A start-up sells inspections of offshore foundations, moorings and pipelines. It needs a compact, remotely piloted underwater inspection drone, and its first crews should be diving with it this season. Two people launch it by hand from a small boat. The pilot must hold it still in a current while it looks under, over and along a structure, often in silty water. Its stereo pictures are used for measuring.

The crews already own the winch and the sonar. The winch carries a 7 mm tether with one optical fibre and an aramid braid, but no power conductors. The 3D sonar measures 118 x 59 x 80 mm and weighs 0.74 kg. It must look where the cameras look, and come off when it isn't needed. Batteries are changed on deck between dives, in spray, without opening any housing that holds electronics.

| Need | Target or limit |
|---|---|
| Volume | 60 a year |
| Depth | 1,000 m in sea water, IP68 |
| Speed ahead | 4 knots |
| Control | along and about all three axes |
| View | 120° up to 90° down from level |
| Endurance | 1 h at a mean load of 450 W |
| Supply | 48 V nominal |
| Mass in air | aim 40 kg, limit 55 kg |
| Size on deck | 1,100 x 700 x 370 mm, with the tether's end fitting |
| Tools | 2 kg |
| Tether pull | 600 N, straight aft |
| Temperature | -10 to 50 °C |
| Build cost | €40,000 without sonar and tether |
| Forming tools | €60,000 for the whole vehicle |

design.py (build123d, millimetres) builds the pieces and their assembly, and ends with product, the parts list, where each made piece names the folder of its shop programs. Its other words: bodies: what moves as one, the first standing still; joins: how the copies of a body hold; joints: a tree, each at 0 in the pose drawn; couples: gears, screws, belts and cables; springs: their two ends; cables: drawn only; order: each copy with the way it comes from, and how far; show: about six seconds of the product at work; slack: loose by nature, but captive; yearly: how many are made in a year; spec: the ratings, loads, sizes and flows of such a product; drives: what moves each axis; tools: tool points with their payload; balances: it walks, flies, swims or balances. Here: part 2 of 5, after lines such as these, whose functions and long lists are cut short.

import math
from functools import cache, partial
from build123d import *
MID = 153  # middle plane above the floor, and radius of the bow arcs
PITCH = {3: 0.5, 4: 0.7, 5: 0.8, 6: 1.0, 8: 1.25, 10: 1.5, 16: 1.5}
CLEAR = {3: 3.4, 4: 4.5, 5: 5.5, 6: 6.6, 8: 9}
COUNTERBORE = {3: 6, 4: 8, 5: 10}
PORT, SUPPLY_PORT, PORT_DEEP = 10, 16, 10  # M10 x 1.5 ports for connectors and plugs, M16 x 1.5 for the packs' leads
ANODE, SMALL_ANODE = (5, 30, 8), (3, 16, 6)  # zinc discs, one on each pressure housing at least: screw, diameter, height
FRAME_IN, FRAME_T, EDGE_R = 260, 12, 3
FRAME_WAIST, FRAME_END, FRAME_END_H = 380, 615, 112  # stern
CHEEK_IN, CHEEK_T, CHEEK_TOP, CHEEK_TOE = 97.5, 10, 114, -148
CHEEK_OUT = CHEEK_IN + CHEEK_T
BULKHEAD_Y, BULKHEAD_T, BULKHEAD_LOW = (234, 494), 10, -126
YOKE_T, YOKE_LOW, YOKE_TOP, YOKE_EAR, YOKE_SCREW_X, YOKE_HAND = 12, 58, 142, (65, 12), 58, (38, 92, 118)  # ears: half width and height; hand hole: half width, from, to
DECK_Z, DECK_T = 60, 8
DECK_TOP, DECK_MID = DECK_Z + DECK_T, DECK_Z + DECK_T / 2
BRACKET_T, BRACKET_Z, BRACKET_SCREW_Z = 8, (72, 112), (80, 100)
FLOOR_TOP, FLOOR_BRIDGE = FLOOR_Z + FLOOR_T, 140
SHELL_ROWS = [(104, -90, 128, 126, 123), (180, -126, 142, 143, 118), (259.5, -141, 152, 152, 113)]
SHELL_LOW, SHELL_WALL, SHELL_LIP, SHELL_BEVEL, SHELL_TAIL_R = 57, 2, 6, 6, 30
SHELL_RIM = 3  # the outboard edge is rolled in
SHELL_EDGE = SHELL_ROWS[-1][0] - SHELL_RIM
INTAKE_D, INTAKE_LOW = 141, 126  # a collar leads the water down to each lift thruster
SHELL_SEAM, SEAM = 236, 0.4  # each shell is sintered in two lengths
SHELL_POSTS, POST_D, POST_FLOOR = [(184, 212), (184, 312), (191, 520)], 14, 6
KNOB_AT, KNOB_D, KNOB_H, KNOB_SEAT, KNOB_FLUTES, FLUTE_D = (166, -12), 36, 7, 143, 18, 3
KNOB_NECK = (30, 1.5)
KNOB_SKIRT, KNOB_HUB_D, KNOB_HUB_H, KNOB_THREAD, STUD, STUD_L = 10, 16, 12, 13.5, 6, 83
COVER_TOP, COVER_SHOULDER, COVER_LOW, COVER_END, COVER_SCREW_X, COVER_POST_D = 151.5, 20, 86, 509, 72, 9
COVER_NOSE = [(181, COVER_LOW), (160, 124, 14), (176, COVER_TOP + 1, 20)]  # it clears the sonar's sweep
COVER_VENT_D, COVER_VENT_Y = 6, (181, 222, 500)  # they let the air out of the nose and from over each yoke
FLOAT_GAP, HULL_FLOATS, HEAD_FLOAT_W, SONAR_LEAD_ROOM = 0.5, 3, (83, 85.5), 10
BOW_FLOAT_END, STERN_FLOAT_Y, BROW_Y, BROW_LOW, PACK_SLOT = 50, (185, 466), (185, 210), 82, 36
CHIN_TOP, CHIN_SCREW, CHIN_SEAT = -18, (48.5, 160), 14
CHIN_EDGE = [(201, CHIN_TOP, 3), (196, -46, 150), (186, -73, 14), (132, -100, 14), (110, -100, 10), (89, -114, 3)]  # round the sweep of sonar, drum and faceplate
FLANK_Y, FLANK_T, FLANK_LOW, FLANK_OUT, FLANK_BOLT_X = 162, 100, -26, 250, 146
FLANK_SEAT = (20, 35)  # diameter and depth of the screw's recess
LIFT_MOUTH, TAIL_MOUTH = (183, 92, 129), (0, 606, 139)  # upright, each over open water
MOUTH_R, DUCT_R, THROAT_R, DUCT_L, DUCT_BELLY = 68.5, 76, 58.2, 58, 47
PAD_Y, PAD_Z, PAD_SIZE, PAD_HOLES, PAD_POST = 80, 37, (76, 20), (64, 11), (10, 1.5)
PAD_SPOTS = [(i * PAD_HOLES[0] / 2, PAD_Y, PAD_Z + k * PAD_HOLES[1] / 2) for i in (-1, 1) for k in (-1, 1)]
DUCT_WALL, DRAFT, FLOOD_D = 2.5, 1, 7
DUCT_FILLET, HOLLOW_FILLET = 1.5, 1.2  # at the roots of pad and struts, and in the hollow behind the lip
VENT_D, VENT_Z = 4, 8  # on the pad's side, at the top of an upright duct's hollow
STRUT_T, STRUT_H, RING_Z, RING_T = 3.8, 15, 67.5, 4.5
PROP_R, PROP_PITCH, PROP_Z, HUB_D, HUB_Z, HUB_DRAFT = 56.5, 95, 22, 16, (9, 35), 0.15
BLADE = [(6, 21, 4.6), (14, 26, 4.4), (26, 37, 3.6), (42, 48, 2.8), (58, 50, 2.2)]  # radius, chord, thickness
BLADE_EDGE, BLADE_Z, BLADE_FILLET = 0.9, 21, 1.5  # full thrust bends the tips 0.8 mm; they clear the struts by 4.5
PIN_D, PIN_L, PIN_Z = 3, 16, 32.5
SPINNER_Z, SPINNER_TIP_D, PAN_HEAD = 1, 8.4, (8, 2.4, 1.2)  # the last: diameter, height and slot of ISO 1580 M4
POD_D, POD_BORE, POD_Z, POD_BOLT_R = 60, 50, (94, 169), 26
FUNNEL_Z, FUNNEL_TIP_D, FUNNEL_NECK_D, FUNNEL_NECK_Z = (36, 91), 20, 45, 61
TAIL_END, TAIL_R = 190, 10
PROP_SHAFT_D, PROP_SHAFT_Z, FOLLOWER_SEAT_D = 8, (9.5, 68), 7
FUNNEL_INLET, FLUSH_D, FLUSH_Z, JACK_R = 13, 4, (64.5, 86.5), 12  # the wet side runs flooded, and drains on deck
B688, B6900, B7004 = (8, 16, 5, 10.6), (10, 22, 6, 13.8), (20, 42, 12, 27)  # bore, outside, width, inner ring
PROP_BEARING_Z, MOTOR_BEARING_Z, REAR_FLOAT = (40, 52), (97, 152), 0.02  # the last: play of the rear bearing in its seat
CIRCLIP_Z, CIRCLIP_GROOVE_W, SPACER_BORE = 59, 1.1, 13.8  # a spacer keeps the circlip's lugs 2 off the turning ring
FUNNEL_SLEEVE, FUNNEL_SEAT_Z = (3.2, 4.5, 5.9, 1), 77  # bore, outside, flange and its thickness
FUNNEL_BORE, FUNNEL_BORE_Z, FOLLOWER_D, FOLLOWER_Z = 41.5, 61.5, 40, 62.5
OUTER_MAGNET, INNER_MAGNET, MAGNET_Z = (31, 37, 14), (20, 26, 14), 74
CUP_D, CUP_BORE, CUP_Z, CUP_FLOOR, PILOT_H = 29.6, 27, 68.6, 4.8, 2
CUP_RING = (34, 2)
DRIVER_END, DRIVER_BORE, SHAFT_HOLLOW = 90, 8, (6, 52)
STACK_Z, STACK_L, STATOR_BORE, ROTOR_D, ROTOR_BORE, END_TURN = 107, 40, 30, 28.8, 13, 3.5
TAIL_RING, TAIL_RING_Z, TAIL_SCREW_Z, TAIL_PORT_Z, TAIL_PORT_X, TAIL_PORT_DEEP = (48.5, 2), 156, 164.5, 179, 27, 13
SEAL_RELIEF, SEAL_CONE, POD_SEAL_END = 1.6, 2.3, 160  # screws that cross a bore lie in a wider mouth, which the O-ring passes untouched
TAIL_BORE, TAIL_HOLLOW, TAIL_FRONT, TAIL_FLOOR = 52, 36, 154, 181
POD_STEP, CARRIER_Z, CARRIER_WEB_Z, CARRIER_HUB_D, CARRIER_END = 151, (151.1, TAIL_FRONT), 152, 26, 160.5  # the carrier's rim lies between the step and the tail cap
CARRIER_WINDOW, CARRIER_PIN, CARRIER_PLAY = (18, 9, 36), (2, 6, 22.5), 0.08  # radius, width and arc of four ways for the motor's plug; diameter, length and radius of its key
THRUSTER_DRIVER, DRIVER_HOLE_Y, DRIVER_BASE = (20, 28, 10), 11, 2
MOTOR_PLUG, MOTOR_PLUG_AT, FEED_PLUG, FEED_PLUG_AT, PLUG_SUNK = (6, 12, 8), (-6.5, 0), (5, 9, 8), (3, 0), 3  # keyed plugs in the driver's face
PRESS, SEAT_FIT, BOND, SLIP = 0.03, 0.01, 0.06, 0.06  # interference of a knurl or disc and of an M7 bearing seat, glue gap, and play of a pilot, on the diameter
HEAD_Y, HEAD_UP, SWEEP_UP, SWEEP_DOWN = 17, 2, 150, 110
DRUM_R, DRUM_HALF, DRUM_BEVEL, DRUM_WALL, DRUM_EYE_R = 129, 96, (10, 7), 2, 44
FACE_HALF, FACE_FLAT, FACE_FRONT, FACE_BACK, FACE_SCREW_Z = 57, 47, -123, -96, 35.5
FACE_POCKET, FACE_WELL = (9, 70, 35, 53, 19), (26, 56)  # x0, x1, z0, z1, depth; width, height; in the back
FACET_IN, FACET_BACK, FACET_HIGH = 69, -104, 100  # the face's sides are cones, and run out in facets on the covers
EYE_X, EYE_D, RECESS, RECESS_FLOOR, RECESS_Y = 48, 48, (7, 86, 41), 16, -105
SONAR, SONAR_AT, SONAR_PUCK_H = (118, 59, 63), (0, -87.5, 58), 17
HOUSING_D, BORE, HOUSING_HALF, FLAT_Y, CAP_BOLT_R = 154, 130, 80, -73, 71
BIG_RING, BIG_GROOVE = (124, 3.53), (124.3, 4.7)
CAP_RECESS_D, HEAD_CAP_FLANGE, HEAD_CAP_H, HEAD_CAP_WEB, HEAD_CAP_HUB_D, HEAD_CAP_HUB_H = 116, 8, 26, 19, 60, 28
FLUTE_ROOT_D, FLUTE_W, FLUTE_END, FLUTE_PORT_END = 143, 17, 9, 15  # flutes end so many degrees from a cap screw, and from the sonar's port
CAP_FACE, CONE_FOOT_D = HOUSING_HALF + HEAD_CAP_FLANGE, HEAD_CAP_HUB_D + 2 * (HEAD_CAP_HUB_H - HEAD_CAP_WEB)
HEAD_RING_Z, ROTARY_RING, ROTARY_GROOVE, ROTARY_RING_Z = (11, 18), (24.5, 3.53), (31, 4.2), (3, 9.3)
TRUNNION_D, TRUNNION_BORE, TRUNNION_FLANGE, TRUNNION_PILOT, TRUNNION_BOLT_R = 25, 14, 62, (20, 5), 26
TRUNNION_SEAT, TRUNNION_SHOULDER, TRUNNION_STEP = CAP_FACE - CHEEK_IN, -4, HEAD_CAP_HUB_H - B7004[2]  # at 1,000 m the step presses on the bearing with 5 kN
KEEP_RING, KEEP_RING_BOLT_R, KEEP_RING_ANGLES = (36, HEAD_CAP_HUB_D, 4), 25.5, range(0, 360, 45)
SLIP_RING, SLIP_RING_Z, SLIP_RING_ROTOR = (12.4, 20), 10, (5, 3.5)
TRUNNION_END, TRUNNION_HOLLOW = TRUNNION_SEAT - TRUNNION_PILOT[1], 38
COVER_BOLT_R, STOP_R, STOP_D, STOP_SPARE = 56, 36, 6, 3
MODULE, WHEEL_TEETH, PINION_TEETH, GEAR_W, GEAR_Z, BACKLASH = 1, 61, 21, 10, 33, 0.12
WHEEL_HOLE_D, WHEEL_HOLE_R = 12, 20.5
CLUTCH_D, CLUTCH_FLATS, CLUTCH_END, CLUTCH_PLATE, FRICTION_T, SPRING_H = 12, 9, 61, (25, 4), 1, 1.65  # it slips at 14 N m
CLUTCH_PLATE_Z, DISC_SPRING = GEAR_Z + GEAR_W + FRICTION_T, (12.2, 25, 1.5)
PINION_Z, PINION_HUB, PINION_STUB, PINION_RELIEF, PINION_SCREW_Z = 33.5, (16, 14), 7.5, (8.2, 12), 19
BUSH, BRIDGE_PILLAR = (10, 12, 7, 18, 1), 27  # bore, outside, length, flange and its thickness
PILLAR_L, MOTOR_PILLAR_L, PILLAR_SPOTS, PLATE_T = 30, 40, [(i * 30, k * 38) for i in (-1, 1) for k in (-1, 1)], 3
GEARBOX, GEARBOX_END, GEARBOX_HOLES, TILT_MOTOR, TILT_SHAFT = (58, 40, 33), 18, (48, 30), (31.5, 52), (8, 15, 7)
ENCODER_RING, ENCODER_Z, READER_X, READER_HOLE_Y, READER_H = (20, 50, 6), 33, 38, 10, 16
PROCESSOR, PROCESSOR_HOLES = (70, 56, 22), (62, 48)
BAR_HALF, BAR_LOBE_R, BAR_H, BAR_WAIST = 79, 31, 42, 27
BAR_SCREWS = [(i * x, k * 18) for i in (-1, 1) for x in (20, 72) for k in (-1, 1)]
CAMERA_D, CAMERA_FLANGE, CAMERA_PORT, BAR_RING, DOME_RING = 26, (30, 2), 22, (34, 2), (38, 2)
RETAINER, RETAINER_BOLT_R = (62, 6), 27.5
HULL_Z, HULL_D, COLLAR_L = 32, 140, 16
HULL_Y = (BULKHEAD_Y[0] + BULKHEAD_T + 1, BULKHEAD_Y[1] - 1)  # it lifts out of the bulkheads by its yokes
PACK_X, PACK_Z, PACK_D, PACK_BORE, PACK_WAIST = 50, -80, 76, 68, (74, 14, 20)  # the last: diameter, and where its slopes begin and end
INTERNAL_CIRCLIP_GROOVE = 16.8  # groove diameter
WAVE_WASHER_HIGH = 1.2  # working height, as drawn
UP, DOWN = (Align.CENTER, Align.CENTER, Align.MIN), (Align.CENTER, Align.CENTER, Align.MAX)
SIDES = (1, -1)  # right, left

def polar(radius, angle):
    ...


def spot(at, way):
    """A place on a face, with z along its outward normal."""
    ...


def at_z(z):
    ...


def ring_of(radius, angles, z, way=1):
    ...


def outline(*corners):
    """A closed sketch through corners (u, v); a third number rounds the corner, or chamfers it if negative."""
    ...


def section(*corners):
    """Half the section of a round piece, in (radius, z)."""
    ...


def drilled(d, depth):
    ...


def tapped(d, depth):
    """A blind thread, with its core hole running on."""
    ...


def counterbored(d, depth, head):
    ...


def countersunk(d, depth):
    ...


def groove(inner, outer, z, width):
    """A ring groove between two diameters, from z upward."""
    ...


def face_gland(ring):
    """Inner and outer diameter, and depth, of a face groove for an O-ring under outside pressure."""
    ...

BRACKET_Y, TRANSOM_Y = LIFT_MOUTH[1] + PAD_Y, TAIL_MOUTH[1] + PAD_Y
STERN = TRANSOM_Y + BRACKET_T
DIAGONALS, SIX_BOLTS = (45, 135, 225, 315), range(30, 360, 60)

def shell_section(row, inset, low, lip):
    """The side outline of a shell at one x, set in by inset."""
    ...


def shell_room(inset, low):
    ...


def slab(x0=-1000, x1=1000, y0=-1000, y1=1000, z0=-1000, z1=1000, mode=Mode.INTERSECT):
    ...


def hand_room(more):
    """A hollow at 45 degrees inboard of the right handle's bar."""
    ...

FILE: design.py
@cache
def shell():
    """The whole right shell, open below and toward the side frame."""
    inner, skin = SHELL_ROWS[0], Solid.make_loft([shell_section(row, 0, SHELL_LOW, SHELL_LIP).wire() for row in SHELL_ROWS])
    with BuildPart(mode=Mode.PRIVATE) as skirt:
        revolve(section((0, 0), (KNOB_D / 2, 0), (KNOB_D / 2 + 1, -KNOB_SKIRT / 2, 6), (KNOB_D / 2 + KNOB_SKIRT, -KNOB_SKIRT - 2), (0, -KNOB_SKIRT - 2)), Axis.Z)
    with BuildPart() as part:
        add(skin)
        fillet(part.faces().sort_by(Axis.X)[-1].edges(), SHELL_RIM)
        add(split(shell_room(SHELL_WALL, SHELL_LOW + SHELL_LIP + 3), Plane.YZ.offset(SHELL_EDGE), Keep.BOTTOM, mode=Mode.PRIVATE), mode=Mode.SUBTRACT)
        add(shell_room(SHELL_WALL + SHELL_RIM, SHELL_LOW + SHELL_LIP + 3), mode=Mode.SUBTRACT)
        extrude(Pos(0, 0, SHELL_LOW - 1) * outline(*[(x + k, nose + 10) for (x, nose, *_), k in zip(SHELL_ROWS, (-1, 0, 1))], (FRAME_IN + 1, FRAME_END - SHELL_WALL), (inner[0] - 1, FRAME_END - SHELL_WALL)),
                SHELL_LIP + 5, dir=(0, 0, 1), mode=Mode.SUBTRACT)
        loft([shell_section((inner[0] - SHELL_BEVEL, *inner[1:]), SHELL_BEVEL - 1, SHELL_LOW, SHELL_LIP), shell_section(inner, 0, SHELL_LOW, SHELL_LIP)], ruled=True)
        with BuildSketch(Plane.YZ.offset(CHEEK_IN - 1)):  # it passes over the cheek
            with Locations((HEAD_Y, 0)):
                Circle(CHEEK_TOP + 0.4)
                Rectangle(STERN, 2 * CHEEK_TOP + 0.8, align=(Align.MIN, Align.CENTER))
        extrude(amount=CHEEK_T + 1.4, mode=Mode.SUBTRACT)
        room = shell_room(SHELL_WALL / 2, SHELL_LOW + 1)
        for at in (KNOB_AT, *SHELL_POSTS):
            add(Pos(*at, DECK_TOP) * Solid.make_cylinder(POST_D / 2, MID) & room)
        add(hand_room(SHELL_WALL) & room)
        add(hand_room(0), mode=Mode.SUBTRACT)
        add(Pos(*KNOB_AT, KNOB_SEAT) * skirt.part - room)
        with Locations((*KNOB_AT, KNOB_SEAT)):
            Cylinder(KNOB_D / 2 - 0.5, KNOB_HUB_H + 3, align=DOWN)
            drilled(KNOB_HUB_D + 0.6, KNOB_HUB_H + 0.5)
            drilled(CLEAR[STUD], MID)
        with Locations(*[(*at, MID) for at in SHELL_POSTS]):
            drilled(COUNTERBORE[4] + 1, MID - DECK_TOP - POST_FLOOR)
            drilled(CLEAR[4], MID)
        add(Pos(*LIFT_MOUTH[:2], INTAKE_LOW) * Solid.make_cylinder(INTAKE_D / 2 + SHELL_WALL, MID) & room)
        with Locations((*LIFT_MOUTH[:2], MID + 1)):
            drilled(INTAKE_D, MID - CHEEK_TOP)
    return part.part


@cache
def make_bow_shell_right():
    with BuildPart() as part:
        add(shell())
        slab(y1=SHELL_SEAM - SEAM / 2)
    return part.part


def make_bow_shell_left():
    return mirror(make_bow_shell_right(), Plane.YZ)


@cache
def make_stern_shell_right():
    with BuildPart() as part:
        add(shell())
        slab(y0=SHELL_SEAM + SEAM / 2)
    return part.part


def make_stern_shell_left():
    return mirror(make_stern_shell_right(), Plane.YZ)


@cache
def make_bow_float_right():
    with BuildPart() as part:
        add(shell_room(SHELL_WALL + FLOAT_GAP, DECK_TOP - 2))
        extrude(Pos(0, 0, DECK_TOP) * outline((CHEEK_OUT + 1, -70), (160, -100), (200, -112), (SHELL_EDGE - FLOAT_GAP, -121), (SHELL_EDGE - FLOAT_GAP, BOW_FLOAT_END), (CHEEK_OUT + 1, BOW_FLOAT_END)),
                MID, dir=(0, 0, 1), mode=Mode.INTERSECT)
        with Locations((*LIFT_MOUTH[:2], MID)):
            drilled(2 * DUCT_R + 3, MID)
        with Locations((*KNOB_AT, MID)):
            drilled(POST_D + 0.6, MID)
            drilled(KNOB_D + 2, MID - KNOB_SEAT + KNOB_HUB_H + 4)
    return part.part


def make_bow_float_left():
    return mirror(make_bow_float_right(), Plane.YZ)


@cache
def make_stern_float_right():
    with BuildPart() as part:
        add(shell_room(SHELL_WALL + FLOAT_GAP, DECK_TOP - 2))
        slab(CHEEK_OUT + 1, SHELL_EDGE - FLOAT_GAP, *STERN_FLOAT_Y, DECK_TOP)
        add(hand_room(SHELL_WALL + FLOAT_GAP), mode=Mode.SUBTRACT)
        with Locations(*[(*at, MID) for at in SHELL_POSTS[:2]]):
            drilled(POST_D + 0.6, MID)
    return part.part


def make_stern_float_left():
    return mirror(make_stern_float_right(), Plane.YZ)


HULL_FLOAT_T = (BULKHEAD_Y[1] - BULKHEAD_Y[0] - BULKHEAD_T - 2 * FLOAT_GAP) / HULL_FLOATS  # between the bulkheads
DECK_FLOAT_T = (HULL_Y[1] - HULL_Y[0] - 2 * FLOAT_GAP) / HULL_FLOATS  # between the yokes
BAY, CROWN_INSET = CHEEK_IN - FLOAT_GAP, SHELL_WALL + FLOAT_GAP  # half the width between the cheeks; from the deck cover's outside to the floats


def crown(inset, *below):
    """The deck cover's cross section, set in by inset, down through the corners of its right half."""
    half = [(BAY - inset, COVER_TOP - inset, COVER_SHOULDER - inset), *below]
    return outline(*half, *[(-c[0], *c[1:]) for c in half[::-1]])


def make_hull_float():
    """One of the slices under the hull; its bores guide the packs."""
    low = FLOOR_TOP + FLOAT_GAP
    with BuildPart() as part:
        with BuildSketch():
            add(outline((-BAY, low), (BAY, low), (BAY, HULL_Z), (-BAY, HULL_Z)))
            with Locations((0, HULL_Z)):
                Circle(HOUSING_D / 2 + FLOAT_GAP, mode=Mode.SUBTRACT)
            with Locations(*[(s * PACK_X, PACK_Z) for s in SIDES]):
                Circle(PACK_D / 2 + FLOAT_GAP, mode=Mode.SUBTRACT)
                Rectangle(PACK_SLOT, PACK_D, align=(Align.CENTER, Align.MAX), mode=Mode.SUBTRACT)
        extrude(amount=HULL_FLOAT_T, dir=(0, 0, 1))
    return part.part


def make_deck_float():
    """One of the slices over the hull, which lift out once the deck cover is off."""
    with BuildPart() as part:
        with BuildSketch():
            add(crown(CROWN_INSET, (BAY - CROWN_INSET, CHEEK_TOP - 2, 12), (BAY, CHEEK_TOP - 14), (BAY, HULL_Z)))
            with Locations((0, HULL_Z)):
                Circle(HOUSING_D / 2 + FLOAT_GAP, mode=Mode.SUBTRACT)
        extrude(amount=DECK_FLOAT_T, dir=(0, 0, 1))
    return part.part


def make_brow_float():
    """In the nose of the deck cover."""
    with BuildPart() as part:
        extrude(crown(SHELL_WALL + 0.1, (BAY - SHELL_WALL - 0.1, BROW_LOW)), BROW_Y[1] - BROW_Y[0], dir=(0, 0, 1))
    return part.part


def make_chin_float():
    """One of two on the floor plate, behind the head; the notch is for the packs' valves."""
    back, tip = BULKHEAD_Y[0] - FLOAT_GAP, CHIN_EDGE[-1][0]
    with BuildPart() as part:
        with BuildSketch():
            add(outline((back, FLOOR_TOP), (back, CHIN_TOP), *CHIN_EDGE, (tip, FLOOR_TOP)))
            with Locations((back, PACK_Z)):
                RectangleRounded(32, 28, 10.5, mode=Mode.SUBTRACT)
        extrude(amount=BAY)
        with Locations(spot((CHIN_SCREW[1], CHIN_TOP, CHIN_SCREW[0]), (0, 1, 0))):
            drilled(CLEAR[STUD], CHIN_TOP - FLOOR_TOP)
            drilled(FLANK_SEAT[0], CHIN_TOP - FLOOR_TOP - CHIN_SEAT)
    return part.part


def make_flank_float():
    """One of the blocks that hang under the stern decks."""
    with BuildPart() as part:
        extrude(outline((CHEEK_OUT + FLOAT_GAP, DECK_Z), (FLANK_OUT, DECK_Z), (FLANK_OUT, FLANK_LOW, 30), (CHEEK_OUT + FLOAT_GAP, FLANK_LOW)), FLANK_T, dir=(0, 0, 1))
        with Locations(spot((FLANK_BOLT_X, FLANK_LOW, FLANK_T / 2), (0, -1, 0))):
            drilled(CLEAR[STUD], DECK_Z - FLANK_LOW)
            drilled(*FLANK_SEAT)
    return part.part


def make_knob():
    with BuildPart() as knob:
        revolve(section((0, -KNOB_HUB_H), (KNOB_HUB_D / 2, -KNOB_HUB_H, -0.5), (KNOB_HUB_D / 2, 0), (KNOB_NECK[0] / 2, 0), (KNOB_NECK[0] / 2, KNOB_NECK[1]), (KNOB_D / 2, KNOB_NECK[1]),
                        (KNOB_D / 2, KNOB_H, 1.5), (0, KNOB_H)), Axis.Z)
        with Locations(spot((0, 0, -KNOB_HUB_H), (0, 0, -1))):
            tapped(STUD, KNOB_THREAD)
        with PolarLocations(KNOB_D / 2 + 0.6, KNOB_FLUTES):
            Cylinder(FLUTE_D / 2, KNOB_H, align=UP, mode=Mode.SUBTRACT)
    return knob.part


COVER_SCREWS = [(s * COVER_SCREW_X, y + BULKHEAD_T / 2) for y in BULKHEAD_Y for s in SIDES]


def make_deck_cover():
    """Over the hull's floats, between the cheeks. It stands on the bow bulkhead and on the cowl."""
    side, bodies = outline((COVER_NOSE[0][0], -10), *COVER_NOSE, (COVER_END, COVER_TOP + 1), (COVER_END, -10)), []
    for inset, profile in ((0, side), (SHELL_WALL, offset(side, -SHELL_WALL))):
        with BuildPart() as body:
            extrude(Plane.YZ * profile, CHEEK_IN, both=True)
            extrude(Plane.XZ * crown(inset, (BAY - inset, 0)), STERN, dir=(0, 1, 0), mode=Mode.INTERSECT)
        bodies.append(body.part)
    with BuildPart() as cover:
        add(bodies[0])
        add(bodies[1], mode=Mode.SUBTRACT)
        slab(z0=COVER_LOW)
        slab(y0=BULKHEAD_Y[0] - SEAM, z1=CHEEK_TOP + SEAM, mode=Mode.SUBTRACT)
        with Locations(*[(*p, COVER_TOP) for p in COVER_SCREWS]):
            Cylinder(COVER_POST_D / 2, COVER_TOP - CHEEK_TOP, align=DOWN)
            drilled(CLEAR[4], COVER_TOP - CHEEK_TOP)
        with Locations(*[(0, y, COVER_TOP) for y in COVER_VENT_Y]):
            drilled(COVER_VENT_D, COVER_TOP - CHEEK_TOP)
        slab(y0=BULKHEAD_Y[1] - SEAM, z1=CHEEK_TOP + SHELL_WALL, mode=Mode.SUBTRACT)
    return cover.part


def make_tail_cowl():
    """Round the mouth of the tail thruster; it braces the transom to the stern bulkhead."""
    foot, lip, top = DUCT_R + 11, MOUTH_R + 1.5, TAIL_MOUTH[2] - 2
    with BuildPart() as collar:
        revolve(section((foot - 4, CHEEK_TOP), (foot, CHEEK_TOP), (foot, CHEEK_TOP + SHELL_WALL), (lip + 4, top, 3), (lip, top), (lip, top - 2), (foot - 4, CHEEK_TOP + SHELL_WALL)), Axis.Z)
    with BuildPart() as cowl:
        slab(-BAY, BAY, BULKHEAD_Y[1], STERN + 4, CHEEK_TOP, CHEEK_TOP + SHELL_WALL, Mode.ADD)
        for s in SIDES:  # ribs
            with Locations((s * (BAY - SHELL_WALL / 2), (COVER_END + TRANSOM_Y) / 2, CHEEK_TOP)):
                Box(SHELL_WALL, TRANSOM_Y - COVER_END - 2, 10, align=DOWN)
        with Locations((*TAIL_MOUTH[:2], CHEEK_TOP + SHELL_WALL)):
            drilled(2 * foot - 8, SHELL_WALL)
        add(Pos(*TAIL_MOUTH[:2]) * collar.part)
        slab(-YOKE_EAR[0] - FLOAT_GAP, YOKE_EAR[0] + FLOAT_GAP, y1=HULL_Y[1] + YOKE_T + FLOAT_GAP, mode=Mode.SUBTRACT)
        with Locations(*[(x, y, CHEEK_TOP + SHELL_WALL) for x, front in COVER_SCREWS[2:] for y in (front, TRANSOM_Y + BRACKET_T / 2)]):
            drilled(CLEAR[4], SHELL_WALL)
    return cowl.part


# ---------------------------------------------------------------- thruster

STRUT_ANGLES, CUP_SCREW_ANGLES, FLOOD_ANGLES, DRAIN_ANGLES = (0, 120, 240), (60, 180, 300), (0, 180), (90, 270)
TAIL_NOTCH_ANGLES = (*FLOOD_ANGLES, 84, 264)  # the last lies beside the mould's gate
DUCT_BOLT_ANGLES = [a + s * 18 for a in STRUT_ANGLES for s in SIDES]  # a screw on each side of each strut


def round_about(radius, z, angles):
    return [spot((*polar(radius, a), z), polar(1, a)) for a in angles]


SLOPE, RING_TOP, RING_R = math.tan(math.radians(DRAFT)), RING_Z + RING_T, POD_D / 2 - 0.2
STRUT_BACK = (RING_R + 0.4, THROAT_R - DUCT_FILLET - 0.5)  # radii between which a strut's back slopes
THROAT = (THROAT_R + SLOPE * (DUCT_BELLY - PROP_Z), PROP_Z)


def duct_body():
    """The duct from its lip to the seam."""
    with BuildPart() as body:
        with BuildSketch(Plane.XZ):
            with BuildLine():
                lip = ThreePointArc((MOUTH_R - 3.4, 1.2), (MOUTH_R - 1.7, 0), (MOUTH_R, 1.5))
                ThreePointArc(lip @ 1, (DUCT_R - 2.7, PROP_Z), (DUCT_R, DUCT_BELLY))
                Polyline((DUCT_R, DUCT_BELLY), (THROAT_R, DUCT_BELLY), THROAT)
                TangentArc(THROAT, lip @ 0, tangent=(SLOPE, -1))
            make_face()
        revolve(axis=Axis.Z)
    return body.part


def flood_holes(angles, past=1):
    """On the seam. Those at the sides lie half in the duct; the tail alone has two more, at the top and bottom of a level duct."""
    with BuildPart() as holes:
        with Locations(*round_about(DUCT_R + past, DUCT_BELLY, angles)):
            Cylinder(FLOOD_D / 2, DUCT_WALL + 2 + past, align=DOWN)
    return holes.part


def duct_vent():
    with BuildPart() as vent:
        with Locations(spot((0, PAD_Y, VENT_Z), (0, 1, 0))):
            Cylinder(VENT_D / 2, PAD_Y - MOUTH_R + 2.6, align=DOWN)
    return vent.part


def duct_hollow():
    with BuildPart() as room:
        with BuildSketch(Plane.XZ) as half:
            with BuildLine():
                waist, tip = (THROAT[0] + DUCT_WALL, PROP_Z), [(MOUTH_R - 3.1, 5.5), (MOUTH_R - 1.4, 5.5)]
                ThreePointArc(tip[1], (DUCT_R - 2.7 - DUCT_WALL, PROP_Z), (DUCT_R - DUCT_WALL, DUCT_BELLY))
                Polyline((DUCT_R - DUCT_WALL, DUCT_BELLY), (THROAT_R + DUCT_WALL, DUCT_BELLY), waist)
                TangentArc(waist, tip[0], tangent=(SLOPE, -1))
                Line(*tip)
            make_face()
            fillet(half.vertices().group_by(Axis.Y)[0], HOLLOW_FILLET)
        revolve(axis=Axis.Z)
    return room.part


def pad_hollow():
    """Cores the pad out, down to the duct's skin."""
    face, deep = Plane.XZ.offset(-PAD_Y), PAD_Y - THROAT_R - 6
    with BuildPart() as room:
        with BuildSketch(face):
            with Locations((0, PAD_Z)):
                RectangleRounded(PAD_HOLES[0] - 10, PAD_SIZE[1] - 2 * DUCT_WALL, DUCT_WALL)
        extrude(amount=deep, taper=DRAFT)
        add(duct_body(), mode=Mode.SUBTRACT)
        fillet(room.faces().filter_by(GeomType.REVOLUTION).edges(), DUCT_FILLET)
        with BuildSketch(face):
            with Locations((0, PAD_Z)):
                Rectangle(PAD_SIZE[0] - 2 * DUCT_WALL, 2)
        extrude(amount=deep, taper=DRAFT)
        with Locations(*[spot(p, (0, 1, 0)) for p in PAD_SPOTS]):
            Cylinder(2.5, 14, align=DOWN)  # for M4 heat-set inserts
        add(duct_body(), mode=Mode.SUBTRACT)
    return room.part


def make_duct():
    inner, low, rise = FUNNEL_NECK_D / 2 + 0.15, RING_TOP - STRUT_H, RING_TOP - DUCT_BELLY + STRUT_H + 2
    with BuildPart() as strut:
        extrude(Plane.YZ * outline((-STRUT_T / 2, RING_TOP), (STRUT_T / 2, RING_TOP), (STRUT_T / 2 - SLOPE * rise, RING_TOP - rise), (SLOPE * rise - STRUT_T / 2, RING_TOP - rise)), DUCT_R, dir=(1, 0, 0))
        extrude(section((inner + 1, RING_TOP), (STRUT_BACK[0], RING_TOP), (STRUT_BACK[1], DUCT_BELLY), (THROAT_R + 1, DUCT_BELLY), (THROAT_R + 1, DUCT_BELLY - STRUT_H - 1), (RING_R - 2, low), (inner + 1, RING_Z + 1)),
                STRUT_T, both=True, mode=Mode.INTERSECT)
    with BuildPart() as duct:
        add(duct_body())
        with BuildSketch(Plane.XZ.offset(-PAD_Y)):  # pad
            half, foot = PAD_SIZE[0] / 2, DUCT_BELLY - PAD_SIZE[1]
            toe, post = half - SLOPE * (PAD_SIZE[1] + PAD_POST[1]), half - PAD_POST[0]  # a post stands out at each front corner
            side = [(half, DUCT_BELLY), (toe, foot - PAD_POST[1]), (post, foot - PAD_POST[1]), (post - 0.5, foot)]
            add(outline(*side, *[(-x, z) for x, z in side[::-1]]))
        extrude(amount=PAD_Y - THROAT_R - 4)
        fillet(duct.edges().filter_by(GeomType.BSPLINE), DUCT_FILLET)  # where it meets the skin
        add(pad_hollow(), mode=Mode.SUBTRACT)
        revolve(section((inner, RING_TOP), (RING_R, RING_TOP), (RING_R - SLOPE * RING_T, RING_Z), (inner + SLOPE * RING_T, RING_Z)), Axis.Z)
        with PolarLocations(0, len(STRUT_ANGLES)):
            add(strut.part)
        roots = [e for e in duct.edges() if e.geom_type not in (GeomType.LINE, GeomType.CIRCLE) and abs(math.hypot(e.center().X, e.center().Y) - THROAT_R) < 1]
        fillet(roots, DUCT_FILLET)
        add([duct_hollow(), flood_holes(FLOOD_ANGLES), duct_vent()], mode=Mode.SUBTRACT)
        with Locations(*ring_of(POD_BOLT_R, DUCT_BOLT_ANGLES, RING_Z, -1)):
            drilled(CLEAR[3], RING_T)
    return duct.part


def make_duct_tail():
    """Closes the duct's hollow and flares its outlet."""
    z, lip, outer = DUCT_BELLY, THROAT_R + DUCT_WALL + 0.1, DUCT_R - DUCT_WALL
    with BuildPart() as tail:
        with BuildSketch(Plane.XZ):
            with BuildLine():
                ThreePointArc((DUCT_R, z), (DUCT_R - 0.5, DUCT_L - 6.5), (DUCT_R - 1.6, DUCT_L - 2))
                ThreePointArc((DUCT_R - 1.6, DUCT_L - 2), (DUCT_R - 4, DUCT_L), (DUCT_R - 6.8, DUCT_L - 0.6))
                ThreePointArc((DUCT_R - 6.8, DUCT_L - 0.6), (THROAT_R + 4.4, z + 6.2), (THROAT_R, z))
                Polyline((THROAT_R, z), (lip, z), (lip, z - 2), (lip + 1.4, z - 2), (lip + 1.4, z + 1.6), (DUCT_R - 7, DUCT_L - 3.4), (outer - 1, DUCT_L - 3.4), (outer, z), (DUCT_R, z))
            make_face()
        revolve(axis=Axis.Z)
        add(flood_holes(TAIL_NOTCH_ANGLES), mode=Mode.SUBTRACT)
    return tail.part


def blade_section(chord, thick):
    """Two arcs, joined by round edges that fill well and don't cut."""
    end, edge = (chord - BLADE_EDGE) / 2, BLADE_EDGE / 2
    with BuildSketch() as shape:
        with BuildLine():
            for s in SIDES:
                flank = ThreePointArc((-s * end, s * edge), (0, s * thick / 2), (s * end, s * edge))
                TangentArc(flank @ 1, (s * end, -s * edge), tangent=flank % 1)
        make_face()
    return shape.sketch


@cache
def blade_plane(radius):
    return Plane((-radius, 0, BLADE_Z), (0, -1, 0), (-1, 0, 0))


def blade_angle(radius):
    return math.degrees(math.atan2(PROP_PITCH, 2 * math.pi * radius))


@cache
def make_propeller_right():
    with BuildPart() as blade:
        for radius, chord, thick in BLADE:
            with BuildSketch(blade_plane(radius)):
                add(blade_section(chord, thick), rotation=blade_angle(radius))
        loft()
        Cylinder(PROP_R, DUCT_L, align=UP, mode=Mode.INTERSECT)
    with BuildPart() as propeller:
        revolve(section((0, HUB_Z[0]), (HUB_D / 2, HUB_Z[0]), (HUB_D / 2 + HUB_DRAFT, BLADE_Z), (HUB_D / 2, HUB_Z[1]), (0, HUB_Z[1])), Axis.Z)
        with PolarLocations(0, 3):
            add(blade.part)
        fillet([e for f in propeller.faces().filter_by(GeomType.CONE) for e in f.edges() if e.geom_type not in (GeomType.CIRCLE, GeomType.LINE)], BLADE_FILLET)
        with Locations((0, 0, HUB_Z[1])):
            drilled(PROP_SHAFT_D + 0.2, HUB_Z[1])
            Box(PIN_D + 0.2, HUB_D + 4, HUB_Z[1] - PIN_Z + PIN_D / 2, align=DOWN, mode=Mode.SUBTRACT)  # for the drive pin
    return propeller.part


def make_propeller_left():
    return mirror(make_propeller_right(), Plane.XZ)


def make_spinner():
    with BuildPart() as spinner:
        with BuildSketch(Plane.XZ):
            with BuildLine():
                nose = TangentArc((HUB_D / 2, HUB_Z[0]), (SPINNER_TIP_D / 2, SPINNER_Z), tangent=(0, -1))
                Polyline(nose @ 1, (CLEAR[4] / 2, SPINNER_Z), (CLEAR[4] / 2, HUB_Z[0]), nose @ 0)
            make_face()
        revolve(axis=Axis.Z)
    return spinner.part


def make_propeller_shaft():
    """Ground under the bearings, and knurled under the follower."""
    r, seat, (front, back) = PROP_SHAFT_D / 2, (FOLLOWER_SEAT_D + PRESS) / 2, PROP_SHAFT_Z
    collar = (PROP_BEARING_Z[0] + B688[2], PROP_BEARING_Z[1])
    with BuildPart() as shaft:
        revolve(section((0, front), (r, front, -0.5), (r, collar[0]), (r + 1, collar[0]), (r + 1, collar[1]), (r, collar[1]), (r, FOLLOWER_Z), (seat, FOLLOWER_Z), (seat, back, -0.3), (0, back)), Axis.Z)
        with Locations(spot((0, 0, front), (0, 0, -1))):
            tapped(4, 10)
        with Locations(spot((0, r, PIN_Z), (0, 1, 0))):
            drilled(PIN_D, PROP_SHAFT_D)
    return shaft.part

def make_funnel():
    """Bearing housing over the wet half of the coupling. The follower draws water through the bearings, and out of the flush holes."""
    front, back = FUNNEL_Z
    with BuildPart() as funnel:
        revolve(section((FUNNEL_INLET / 2, front), (FUNNEL_TIP_D / 2, front), (FUNNEL_NECK_D / 2, FUNNEL_NECK_Z), (FUNNEL_NECK_D / 2, RING_Z + RING_T), (POD_D / 2, RING_Z + RING_T, -0.3), (POD_D / 2, back),
                        (FUNNEL_BORE / 2, back, -0.4), (FUNNEL_BORE / 2, FUNNEL_BORE_Z), (B688[1] / 2, FUNNEL_BORE_Z, -0.3), (B688[1] / 2, PROP_BEARING_Z[0]), (FUNNEL_INLET / 2, PROP_BEARING_Z[0])), Axis.Z)
        for d, z in zip((FUNNEL_NECK_D, POD_D), FLUSH_Z):
            with Locations(*round_about(d / 2, z, DRAIN_ANGLES)):
                drilled(FLUSH_D, (d - FUNNEL_BORE) / 2 + 0.5)
        groove(B688[1] - 1, INTERNAL_CIRCLIP_GROOVE, CIRCLIP_Z, CIRCLIP_GROOVE_W)
        with Locations(*ring_of(POD_BOLT_R, STRUT_ANGLES, RING_Z + RING_T, -1)):
            drilled(FUNNEL_SLEEVE[1], back - RING_TOP)
            drilled(COUNTERBORE[3], FUNNEL_SEAT_Z - RING_TOP)
        with Locations(*ring_of(POD_BOLT_R, DUCT_BOLT_ANGLES, RING_Z + RING_T, -1)):
            tapped(3, 9)
    return funnel.part


def make_funnel_sleeve():
    """Carries a screw's load through the acetal to the cup's flange."""
    (bore, outside, flange, t), end = FUNNEL_SLEEVE, FUNNEL_Z[1] - FUNNEL_SEAT_Z
    with BuildPart() as sleeve:
        revolve(section((bore / 2, -t), (flange / 2, -t), (flange / 2, 0), ((outside + PRESS) / 2, 0), ((outside + PRESS) / 2, end, -0.3), (bore / 2, end)), Axis.Z)
    return sleeve.part


def make_bearing_spacer():
    return make_sleeve(SPACER_BORE, B688[1] - 0.1, PROP_BEARING_Z[1] - PROP_BEARING_Z[0] - B688[2])  # between the outer rings


def make_circlip_spacer():
    return make_sleeve(SPACER_BORE, B688[1] - 0.1, CIRCLIP_Z - PROP_BEARING_Z[1] - B688[2])


def make_follower():
    """Carries the wet magnet ring. Three threads let water through, and jack it off its shaft."""
    seat, end = (OUTER_MAGNET[1] + BOND) / 2, MAGNET_Z + OUTER_MAGNET[2]
    with BuildPart() as follower:
        revolve(section((FOLLOWER_SEAT_D / 2, FOLLOWER_Z, -0.3), (8, FOLLOWER_Z), (FOLLOWER_D / 2, PROP_SHAFT_Z[1] - 2), (FOLLOWER_D / 2, end), (seat, end, -0.3), (seat, MAGNET_Z), (seat - 1, MAGNET_Z),
                        (seat - 1, PROP_SHAFT_Z[1]), (FOLLOWER_SEAT_D / 2, PROP_SHAFT_Z[1])), Axis.Z)
        with Locations(*ring_of(JACK_R, STRUT_ANGLES, PROP_SHAFT_Z[1])):
            drilled(3, PROP_SHAFT_Z[1] - FOLLOWER_Z)  # M3
    return follower.part


def make_barrier_cup():
    """The pressure wall between the magnet rings. Three screws of its own hold it on the pod's seal."""
    seat, pilot = FUNNEL_Z[1], (FUNNEL_BORE - SLIP) / 2
    with BuildPart() as cup:
        revolve(section((0, CUP_Z), (CUP_D / 2, CUP_Z, -0.5), (CUP_D / 2, seat - PILOT_H), (pilot, seat - PILOT_H, -0.3), (pilot, seat), (POD_D / 2, seat), (POD_D / 2, POD_Z[0]),
                        (CUP_BORE / 2, POD_Z[0], -0.3), (CUP_BORE / 2, CUP_Z + CUP_FLOOR), (0, CUP_Z + CUP_FLOOR)), Axis.Z)
        with Locations(*ring_of(POD_BOLT_R, STRUT_ANGLES, POD_Z[0])):
            drilled(CLEAR[3], POD_Z[0] - seat)
        with Locations(*ring_of(POD_BOLT_R, CUP_SCREW_ANGLES, seat, -1)):
            countersunk(3, POD_Z[0] - seat)
    return cup.part


def make_driver_hub():
    """Carries the dry magnet ring, which needs no back iron."""
    seat, end = (INNER_MAGNET[0] - BOND) / 2, MAGNET_Z + INNER_MAGNET[2]
    with BuildPart() as hub:
        revolve(section((DRIVER_BORE / 2, MAGNET_Z), (seat, MAGNET_Z, -0.3), (seat, end), (seat + 2, end), (seat + 2, DRIVER_END), (DRIVER_BORE / 2, DRIVER_END, -0.3)), Axis.Z)
    return hub.part


def make_motor_shaft():
    """Ground under the bearings, and knurled under the driver hub."""
    tip, journal, rotor, (front, back) = (DRIVER_BORE + PRESS) / 2, B6900[0] / 2, (ROTOR_BORE - BOND) / 2, MOTOR_BEARING_Z
    with BuildPart() as shaft:
        revolve(section((0, MAGNET_Z + 4), (tip, MAGNET_Z + 4, -0.4), (tip, DRIVER_END), (journal, DRIVER_END, -0.3), (journal, front + B6900[2]), (rotor, front + B6900[2]), (rotor, STACK_Z - 2), (rotor + 1.5, STACK_Z - 2),
                        (rotor + 1.5, STACK_Z), (rotor, STACK_Z), (rotor, back, -0.3), (journal, back), (journal, back + B6900[2], -0.4), (0, back + B6900[2])), Axis.Z)
        with Locations((0, 0, back + B6900[2])):
            drilled(*SHAFT_HOLLOW)
    return shaft.part


def make_pod():
    (front, back), pilot, seat, fit = POD_Z, (CUP_BORE - SLIP) / 2, MOTOR_BEARING_Z[0], (B6900[1] - SEAT_FIT) / 2
    (inner, outer, deep), mouth = face_gland(CUP_RING), (TAIL_BORE + SEAL_RELIEF) / 2
    with BuildPart() as pod:
        revolve(section((9, front - PILOT_H), (pilot, front - PILOT_H, -0.3), (pilot, front), (POD_D / 2, front), (POD_D / 2, back), (mouth, back, -0.4), (mouth, POD_SEAL_END + SEAL_CONE), (TAIL_BORE / 2, POD_SEAL_END),
                        (TAIL_BORE / 2, POD_STEP), (POD_BORE / 2, POD_STEP, -0.3), (POD_BORE / 2, STACK_Z), (POD_BORE / 2 - 1.6, STACK_Z), (POD_BORE / 2 - 1.6, seat + B6900[2]), (fit, seat + B6900[2], -0.3), (fit, seat), (9, seat)), Axis.Z)
        groove(inner, outer, front, deep)
        with Locations(*ring_of(POD_BOLT_R, STRUT_ANGLES + CUP_SCREW_ANGLES, front, -1)):
            tapped(3, 8.5)
        with Locations(*round_about(POD_D / 2, TAIL_SCREW_Z, DIAGONALS)):
            countersunk(3, (POD_D - TAIL_BORE) / 2)
    return pod.part


TAIL_SCREW_R = (TAIL_BORE + SEAL_RELIEF) / 2 - 0.08
DRIVER_SCREWS, CARRIER_PIN_AT = [(0, s * DRIVER_HOLE_Y) for s in SIDES], (0, CARRIER_PIN[2])


def make_tail_cap():
    """The motor's driver is screwed to its floor, on heat paste, and the sea cools it."""
    spigot, step = (TAIL_BORE - SLIP) / 2, POD_SEAL_END + SEAL_CONE
    with BuildPart() as cap:
        revolve(section((TAIL_HOLLOW / 2, TAIL_FRONT, -0.3), (spigot, TAIL_FRONT, -0.6), (spigot, step - 0.6), (TAIL_SCREW_R, step + 0.1), (TAIL_SCREW_R, POD_Z[1]), (POD_D / 2, POD_Z[1]),
                        (POD_D / 2, TAIL_END, TAIL_R), (0, TAIL_END), (0, TAIL_FLOOR), (TAIL_HOLLOW / 2, TAIL_FLOOR)), Axis.Z)
        groove(TAIL_RING[0] + 0.3, POD_D, TAIL_RING_Z, 1.4 * TAIL_RING[1])
        with Locations(*round_about(TAIL_SCREW_R, TAIL_SCREW_Z, DIAGONALS)):
            drilled(3, 5.5)  # M3, with a short run-out that leaves a wall
            drilled(3 - PITCH[3], 6.3)
        slab(x0=TAIL_PORT_X, mode=Mode.SUBTRACT, z0=POD_Z[1] + 1)  # flat for the connector
        with Locations(spot((TAIL_PORT_X, 0, TAIL_PORT_Z), (1, 0, 0))):
            tapped(PORT, TAIL_PORT_DEEP)
        with Locations((0, 0, TAIL_END)):
            tapped(SMALL_ANODE[0], 5)
        with Locations(*[spot((*p, TAIL_FLOOR), (0, 0, -1)) for p in DRIVER_SCREWS]):
            tapped(3, 5)
        with Locations(spot((*CARRIER_PIN_AT, TAIL_FRONT), (0, 0, -1))):
            drilled(CARRIER_PIN[0] + 0.2, CARRIER_PIN[1] - 1)
    return cap.part


def carrier_windows():
    radius, width, arc = CARRIER_WINDOW
    with BuildSketch() as windows:
        for angle in DIAGONALS:
            SlotArc(Edge.make_circle(radius, start_angle=angle - arc / 2, end_angle=angle + arc / 2), width)
    return windows.sketch


def make_bearing_carrier():
    """Slides into the pod, and out by a hook in its windows. The rear bearing floats in it on a wave washer."""
    (front, back), rim, seat, floor = CARRIER_Z, (TAIL_BORE - CARRIER_PLAY) / 2, (B6900[1] + REAR_FLOAT) / 2, MOTOR_BEARING_Z[1] + B6900[2] + WAVE_WASHER_HIGH
    with BuildPart() as carrier:
        revolve(section((seat, CARRIER_WEB_Z, -0.3), (rim - 2, CARRIER_WEB_Z), (rim - 2, front), (rim, front, -0.3), (rim, back), (CARRIER_HUB_D / 2, back), (CARRIER_HUB_D / 2, CARRIER_END, -0.3),
                        (8.5, CARRIER_END), (8.5, floor), (seat, floor)), Axis.Z)
        extrude(at_z(front) * carrier_windows(), back - front, dir=(0, 0, 1), mode=Mode.SUBTRACT)
        with Locations((*CARRIER_PIN_AT, back)):
            drilled(CARRIER_PIN[0], back - front)
    return carrier.part


def make_thruster_driver():
    with BuildPart() as driver:
        Box(*THRUSTER_DRIVER, align=DOWN)
        with Locations(*[spot((*p, -THRUSTER_DRIVER[2]), (0, 0, -1)) for p in DRIVER_SCREWS]):
            drilled(3.2, THRUSTER_DRIVER[2])
            drilled(6.4, THRUSTER_DRIVER[2] - DRIVER_BASE)
        for size, at in ((MOTOR_PLUG, MOTOR_PLUG_AT), (FEED_PLUG, FEED_PLUG_AT)):
            add(Pos(*at, PLUG_SUNK - THRUSTER_DRIVER[2]) * make_keyed_plug((size[0] - PRESS, *size[1:])), mode=Mode.SUBTRACT)  # the socket grips its plug
    return driver.part


def make_keyed_plug(size):
    with BuildPart() as plug:
        Box(*size, align=DOWN)
        chamfer(plug.edges().filter_by(Axis.Z).sort_by(Axis((0, 0, 0), (1, 1, 0)))[-1], 1.5)
    return plug.part


def make_stator():
    rim, turns = POD_BORE / 2 - BOND / 2, POD_BORE / 2 - 2.6
    with BuildPart() as stator:
        revolve(section((STATOR_BORE / 2, STACK_Z), (STATOR_BORE / 2 + 1, STACK_Z), (STATOR_BORE / 2 + 1, STACK_Z - END_TURN, 1.5), (turns, STACK_Z - END_TURN, 1.5), (turns, STACK_Z), (rim, STACK_Z),
                        (rim, STACK_Z + STACK_L), (turns, STACK_Z + STACK_L), (turns, STACK_Z + STACK_L + END_TURN, 1.5), (STATOR_BORE / 2 + 1, STACK_Z + STACK_L + END_TURN, 1.5),
                        (STATOR_BORE / 2 + 1, STACK_Z + STACK_L), (STATOR_BORE / 2, STACK_Z + STACK_L)), Axis.Z)
    return stator.part


# ---------------------------------------------------------------- head

FORWARD = (0, -1, 0)
DRUM_EDGE = DRUM_HALF - DRUM_BEVEL[0]
SEAM_Y = -math.sqrt(DRUM_R ** 2 - FACE_HALF ** 2)
PLATE_Z, MOTOR_PLATE_Z = HEAD_CAP_WEB + PILLAR_L, HEAD_CAP_WEB + MOTOR_PILLAR_L


def drum(inset):
    r, half = DRUM_R - inset, DRUM_HALF - inset
    with BuildPart() as body:
        revolve(outline((-half, 0), (half, 0), (half, r - DRUM_BEVEL[1]), (half - DRUM_BEVEL[0], r), (DRUM_BEVEL[0] - half, r), (-half, r - DRUM_BEVEL[1])), Axis.X)
    return body.part


def facet(side, up, tip, inset=0):
    """The plane of a slanted corner: from the seam to a tip on the drum's edge, its normal outward."""
    a, b, c = (Vector(side * x, y, up * z) for x, y, z in ((FACET_IN, SEAM_Y, FACE_HALF), (DRUM_HALF, FACET_BACK, FACE_HALF), tip))
    normal = (b - a).cross(c - a).normalized()
    return Plane(a, z_dir=normal if normal.Y < 0 else -normal).offset(-inset)


def make_faceplate():
    half, rim = [(FACE_BACK, FACE_HALF), (SEAM_Y, FACE_HALF), (FACE_FRONT, FACE_FLAT)], math.hypot(FACET_BACK, FACE_HALF)
    apex = DRUM_R + (DRUM_R - rim) * FACET_IN / (DRUM_HALF - FACET_IN)
    with BuildPart() as face:
        extrude(Plane.YZ * outline(*half, *[(y, -z) for y, z in half[::-1]]), DRUM_HALF, both=True)
        revolve(outline((-DRUM_HALF, 0), (DRUM_HALF, 0), (DRUM_HALF, rim), (0, apex), (-DRUM_HALF, rim)), Axis.X, mode=Mode.INTERSECT)
        for side in SIDES:
            with BuildSketch(Plane.XZ.offset(-RECESS_Y)):
                with Locations((side * EYE_X, 0)):
                    Rectangle(2 * RECESS_FLOOR, 2 * RECESS_FLOOR)
            with BuildSketch(Plane.XZ.offset(-FACE_FRONT)):
                with Locations((side * (RECESS[0] + RECESS[1]) / 2, 0)):
                    Rectangle(RECESS[1] - RECESS[0], 2 * RECESS[2])
            loft(ruled=True, mode=Mode.SUBTRACT)
            with Locations(spot((side * EYE_X, FACE_BACK, 0), (0, 1, 0))):
                drilled(EYE_D, FACE_BACK - FACE_FRONT)
                drilled(RETAINER[0] + 2, RETAINER[1] + 0.5)  # over the dome's ring
        x0, x1, z0, z1, deep = FACE_POCKET
        with BuildSketch(Plane.XZ.offset(-FACE_BACK)):
            with GridLocations(x0 + x1, z0 + z1, 2, 2):
                RectangleRounded(x1 - x0, z1 - z0, 6)
            RectangleRounded(*FACE_WELL, 6)
        extrude(amount=deep, mode=Mode.SUBTRACT)
        with Locations(*[spot((0, FACE_FRONT, up * FACE_SCREW_Z), FORWARD) for up in SIDES]):
            counterbored(4, FACE_BACK - FACE_FRONT, 10)
    return face.part


def drum_cover(up):
    tip = (DRUM_EDGE + 1, -math.sqrt(DRUM_R ** 2 - FACET_HIGH ** 2), FACET_HIGH)
    bodies = []
    for inset in (0, DRUM_WALL):
        with BuildPart() as body:
            add(drum(inset))
            for side in SIDES:
                split(bisect_by=facet(side, up, tip, inset), keep=Keep.BOTTOM)
        bodies.append(body.part)
    bosses = [(side, *polar(COVER_BOLT_R, a)) for side in SIDES for a in DIAGONALS if polar(1, a)[1] * up > 0]
    with BuildPart() as cover:
        add(bodies[0])
        add(bodies[1], mode=Mode.SUBTRACT)
        slab(z0=SEAM / 2) if up > 0 else slab(z1=-SEAM / 2)
        slab(y1=FACE_BACK + SEAM, z0=-FACE_HALF - SEAM, z1=FACE_HALF + SEAM, mode=Mode.SUBTRACT)
        Cylinder(DRUM_EYE_R, 2 * DRUM_HALF, rotation=(0, 90, 0), mode=Mode.SUBTRACT)
        with Locations(*[spot((side * DRUM_HALF, y, z), (side, 0, 0)) for side, y, z in bosses]):
            Cylinder(6, DRUM_HALF - CAP_FACE, align=DOWN)
            countersunk(3, DRUM_HALF - CAP_FACE)
        if up > 0:
            slab(-SONAR[0] / 2 - 1, SONAR[0] / 2 + 1, y1=SONAR_AT[1] + SONAR[1] / 2 + 1, mode=Mode.SUBTRACT)
    return cover.part


def make_upper_drum_cover():
    return drum_cover(1)


def make_lower_drum_cover():
    return drum_cover(-1)


def head_float(width, inside, outside, *corners):
    """Foam between housing and drum cover, with a gap to each; its corners in (y, z)."""
    with BuildPart() as part:
        with BuildSketch():
            Circle(DRUM_R - DRUM_WALL - outside)
            Circle(HOUSING_D / 2 + inside, mode=Mode.SUBTRACT)
            add(outline(*corners), mode=Mode.INTERSECT)
        extrude(amount=width, dir=(0, 0, 1))
    return part.part


def make_upper_head_float():
    """It lifts off with the upper cover, which frees the sonar's screws."""
    return head_float(HEAD_FLOAT_W[0] - SONAR_LEAD_ROOM, FLOAT_GAP, 0.1, (SONAR_BACK + 8, 50), (0, FLOAT_GAP), (DRUM_R, FLOAT_GAP), (DRUM_R, DRUM_R), (SONAR_BACK + 8, DRUM_R))


def make_lower_head_float():
    return head_float(HEAD_FLOAT_W[1], 0.1, 2, (DRUM_R, -FLOAT_GAP), (0, -FLOAT_GAP), (0, -BAR_H - 2), (FACE_BACK + 4, -BAR_H - 2), (FACE_BACK + 4, -FACE_HALF - 14), (-20, -DRUM_R - 20), (DRUM_R, -DRUM_R - 20))


def flutes(port=None, flat=None):
    """Between the cap screws of a housing; they keep off a port at one screw's angle, and off a flat."""
    with BuildSketch() as cuts:
        for first, last in ((a, a + 60) for a in SIX_BOLTS if (a + 30) % 360 != flat):
            start, end = (FLUTE_PORT_END if a == port else FLUTE_END for a in (first, last))
            SlotArc(Edge.make_circle((FLUTE_ROOT_D + FLUTE_W) / 2, start_angle=first + start, end_angle=last - end), FLUTE_W)
    return cuts.sketch


def head_flutes():
    return flutes(port=90, flat=0)


def make_head_housing():
    """Axis z; its flat looks along +x."""
    with BuildPart() as housing:
        revolve(section((BORE / 2, -HOUSING_HALF, -1), (HOUSING_D / 2, -HOUSING_HALF), (HOUSING_D / 2, HOUSING_HALF), (BORE / 2, HOUSING_HALF, -1)), Axis.Z)
        slab(x0=-FLAT_Y, mode=Mode.SUBTRACT)
        extrude(head_flutes(), HOUSING_HALF, both=True, mode=Mode.SUBTRACT)
        with Locations(*[spot((-FLAT_Y, 0, s * EYE_X), (1, 0, 0)) for s in SIDES]):
            drilled(CAMERA_PORT, 12)
        with Locations(*[spot((-FLAT_Y, v, u), (1, 0, 0)) for u, v in BAR_SCREWS]):
            tapped(3, 6)
        with Locations(*[p for s in SIDES for p in ring_of(CAP_BOLT_R, SIX_BOLTS, s * HOUSING_HALF, s)]):
            tapped(4, 10)
        with Locations(spot((0, HOUSING_D / 2, 0), (0, 1, 0))):  # the sonar's port
            drilled(20, 1)
            drilled(PORT, (HOUSING_D - BORE) / 2 + 1)
    return housing.part


def make_head_cap():
    """z runs inward from the outer face, x ahead."""
    spigot, seat, fit = (BORE - 2 * SLIP) / 2, TRUNNION_STEP, (B7004[1] - SEAT_FIT) / 2
    with BuildPart() as cap:
        revolve(section((TRUNNION_D / 2 + 0.1, 0, -0.5), (HOUSING_D / 2, 0, -1), (HOUSING_D / 2, HEAD_CAP_FLANGE), (spigot, HEAD_CAP_FLANGE), (spigot, HEAD_CAP_H, -1), (CAP_RECESS_D / 2, HEAD_CAP_H),
                        (CAP_RECESS_D / 2, HEAD_CAP_WEB), (CONE_FOOT_D / 2, HEAD_CAP_WEB), (HEAD_CAP_HUB_D / 2, HEAD_CAP_HUB_H), (fit, HEAD_CAP_HUB_H, -0.4), (fit, seat),
                        (B7004[1] / 2 - 2.5, seat), (B7004[1] / 2 - 2.5, seat - 1), (TRUNNION_D / 2 + 0.1, seat - 1)), Axis.Z)
        for z in HEAD_RING_Z:
            groove(BIG_GROOVE[0], HOUSING_D, z, BIG_GROOVE[1])
        extrude(flutes(), HEAD_CAP_FLANGE, dir=(0, 0, 1), mode=Mode.SUBTRACT)
        for z in ROTARY_RING_Z:
            groove(TRUNNION_D, ROTARY_GROOVE[0], z, ROTARY_GROOVE[1])
        with Locations(*ring_of(CAP_BOLT_R, SIX_BOLTS, 0, -1)):
            counterbored(4, HEAD_CAP_FLANGE, 4.5)
        with Locations(*ring_of(COVER_BOLT_R, DIAGONALS, 0, -1)):
            tapped(3, 7)
        with Locations(spot((STOP_R, 0, 0), (0, 0, -1))):
            drilled(STOP_D, 7)
            drilled(STOP_D - 0.2, 9)
        with Locations(*[(*p, HEAD_CAP_WEB) for p in PILLAR_SPOTS]):
            tapped(4, 8)
        with Locations(*ring_of(KEEP_RING_BOLT_R, KEEP_RING_ANGLES, HEAD_CAP_HUB_H)):
            tapped(3, 9)
    return cap.part


def make_bearing_retainer():
    """Takes the sea's thrust from the bearing's outer ring to the head cap."""
    with BuildPart() as ring:
        add(make_sleeve(*KEEP_RING))
        with Locations(*ring_of(KEEP_RING_BOLT_R, KEEP_RING_ANGLES, KEEP_RING[2])):
            countersunk(3, KEEP_RING[2])
    return ring.part


def trunnion(*inner_end):
    """Fixed to a cheek, in the coordinates of its head cap."""
    seat, shoulder, pilot = TRUNNION_SEAT, TRUNNION_SHOULDER, TRUNNION_PILOT[0] / 2
    with BuildPart() as part:
        revolve(section((0, TRUNNION_END), (pilot, TRUNNION_END, -0.5), (pilot, seat), (TRUNNION_FLANGE / 2, seat), (TRUNNION_FLANGE / 2, shoulder), (TRUNNION_D / 2, shoulder),
                        (TRUNNION_D / 2, TRUNNION_STEP, -0.6), (B7004[0] / 2, TRUNNION_STEP), *inner_end), Axis.Z)
        with Locations(*ring_of(TRUNNION_BOLT_R, DIAGONALS, seat, -1)):
            drilled(5, shoulder - seat)  # M5
    return part.part


def make_drive_trunnion():
    shoulder, r = GEAR_Z - FRICTION_T, CLUTCH_D / 2
    with BuildPart() as part:
        add(trunnion((B7004[0] / 2, shoulder, -0.4), (r, shoulder), (r, CLUTCH_END, -0.6), (0, CLUTCH_END)))  # M12 x 1 on its end
        with Locations(spot((0, 0, TRUNNION_END), (0, 0, -1))):
            drilled(TRUNNION_BORE, TRUNNION_HOLLOW)
        with Locations(*[(s * (CLUTCH_FLATS + r) / 2, 0, CLUTCH_PLATE_Z - 0.5) for s in SIDES]):  # flats for the clutch plate
            Box(r, CLUTCH_D, CLUTCH_END, align=UP, mode=Mode.SUBTRACT)
    return part.part


def make_cable_trunnion():
    end, outer = ENCODER_Z + ENCODER_RING[2] + 0.6, TRUNNION_END
    with BuildPart() as part:
        add(trunnion((B7004[0] / 2, end, -0.6), (0, end)))
        with Locations((0, 0, end)):
            drilled(SLIP_RING[0] + 0.1, end - SLIP_RING_Z)
        with Locations(spot((0, 0, outer), (0, 0, -1))):
            drilled(PORT, PORT_DEEP + 2)
            drilled(PORT - PITCH[PORT], SLIP_RING_Z - outer)
    return part.part


def teeth(count):
    """An involute spur gear of 20 degrees, with a tooth on +x."""
    pitch = MODULE * count / 2
    base, root, tip = pitch * math.cos(math.radians(20)), pitch - 1.25 * MODULE, pitch + MODULE

    def half_tooth(r):
        roll = math.acos(min(base / r, 1))
        return math.degrees((math.pi * MODULE / 2 - BACKLASH) / (2 * pitch) + math.tan(math.radians(20)) - math.radians(20) - math.tan(roll) + roll)

    with BuildSketch() as gear:
        with BuildLine():
            for k in range(count):
                a, radii = 360 * k / count, (root, pitch, tip)
                rise, fall = ([polar(r, a + s * half_tooth(r)) for r in radii] for s in (-1, 1))
                ThreePointArc(*rise)
                Line(rise[-1], fall[-1])
                ThreePointArc(*fall)
                Line(fall[0], polar(root, a + 360 / count - half_tooth(root)))
        make_face()
    return gear.sketch


def make_tilt_wheel():
    with BuildPart() as wheel:
        extrude(teeth(WHEEL_TEETH), GEAR_W, dir=(0, 0, 1))
        with Locations((0, 0, GEAR_W)):
            drilled(CLUTCH_D + 0.05, GEAR_W)
        with Locations(*ring_of(WHEEL_HOLE_R, SIX_BOLTS, GEAR_W)):
            drilled(WHEEL_HOLE_D, GEAR_W)
    return wheel.part


def make_clutch_plate():
    """Keyed to the trunnion, so that a slipping wheel can't turn the nut."""
    with BuildPart() as plate:
        with BuildSketch():
            Circle(CLUTCH_PLATE[0] / 2)
            with BuildSketch(mode=Mode.SUBTRACT):
                Circle(CLUTCH_D / 2 + 0.15)
                Rectangle(CLUTCH_FLATS + 0.3, 2 * CLUTCH_D, mode=Mode.INTERSECT)
        extrude(amount=CLUTCH_PLATE[1])
    return plate.part


def d_bore():
    """For the motor's 8 mm D shaft."""
    d, _, flat = TILT_SHAFT
    with BuildSketch() as bore:
        Circle(d / 2 + 0.02)
        with Locations((flat - d / 2 + 0.02, 0)):
            Rectangle(d, d, align=(Align.MIN, Align.CENTER), mode=Mode.SUBTRACT)
    return bore.sketch


def make_tilt_pinion():
    with BuildPart() as pinion:
        extrude(teeth(PINION_TEETH), GEAR_W, dir=(0, 0, 1))
        with Locations((0, 0, GEAR_W)):
            Cylinder(PINION_HUB[0] / 2, PINION_HUB[1], align=UP)
        journal = (BUSH[0] - SLIP) / 2
        revolve(section((0, -PINION_STUB), (journal, -PINION_STUB, -0.3), (journal, 0), (0, 0)), Axis.Z)
        extrude(d_bore(), GEAR_W + PINION_HUB[1], dir=(0, 0, 1), mode=Mode.SUBTRACT)
        with Locations((0, 0, PINION_RELIEF[1])):
            drilled(PINION_RELIEF[0], PINION_RELIEF[1] + PINION_STUB)
        with Locations(spot((PINION_HUB[0] / 2, 0, PINION_SCREW_Z), (1, 0, 0))):
            drilled(4, PINION_HUB[0] / 2)  # M4
    return pinion.part


MOTOR_HOLES = [(GEARBOX_END - GEARBOX[0] / 2 + i * GEARBOX_HOLES[0] / 2, k * GEARBOX_HOLES[1] / 2) for i in SIDES for k in SIDES]
PROCESSOR_SPOTS = [(i * PROCESSOR_HOLES[0] / 2, k * PROCESSOR_HOLES[1] / 2) for i in SIDES for k in SIDES]
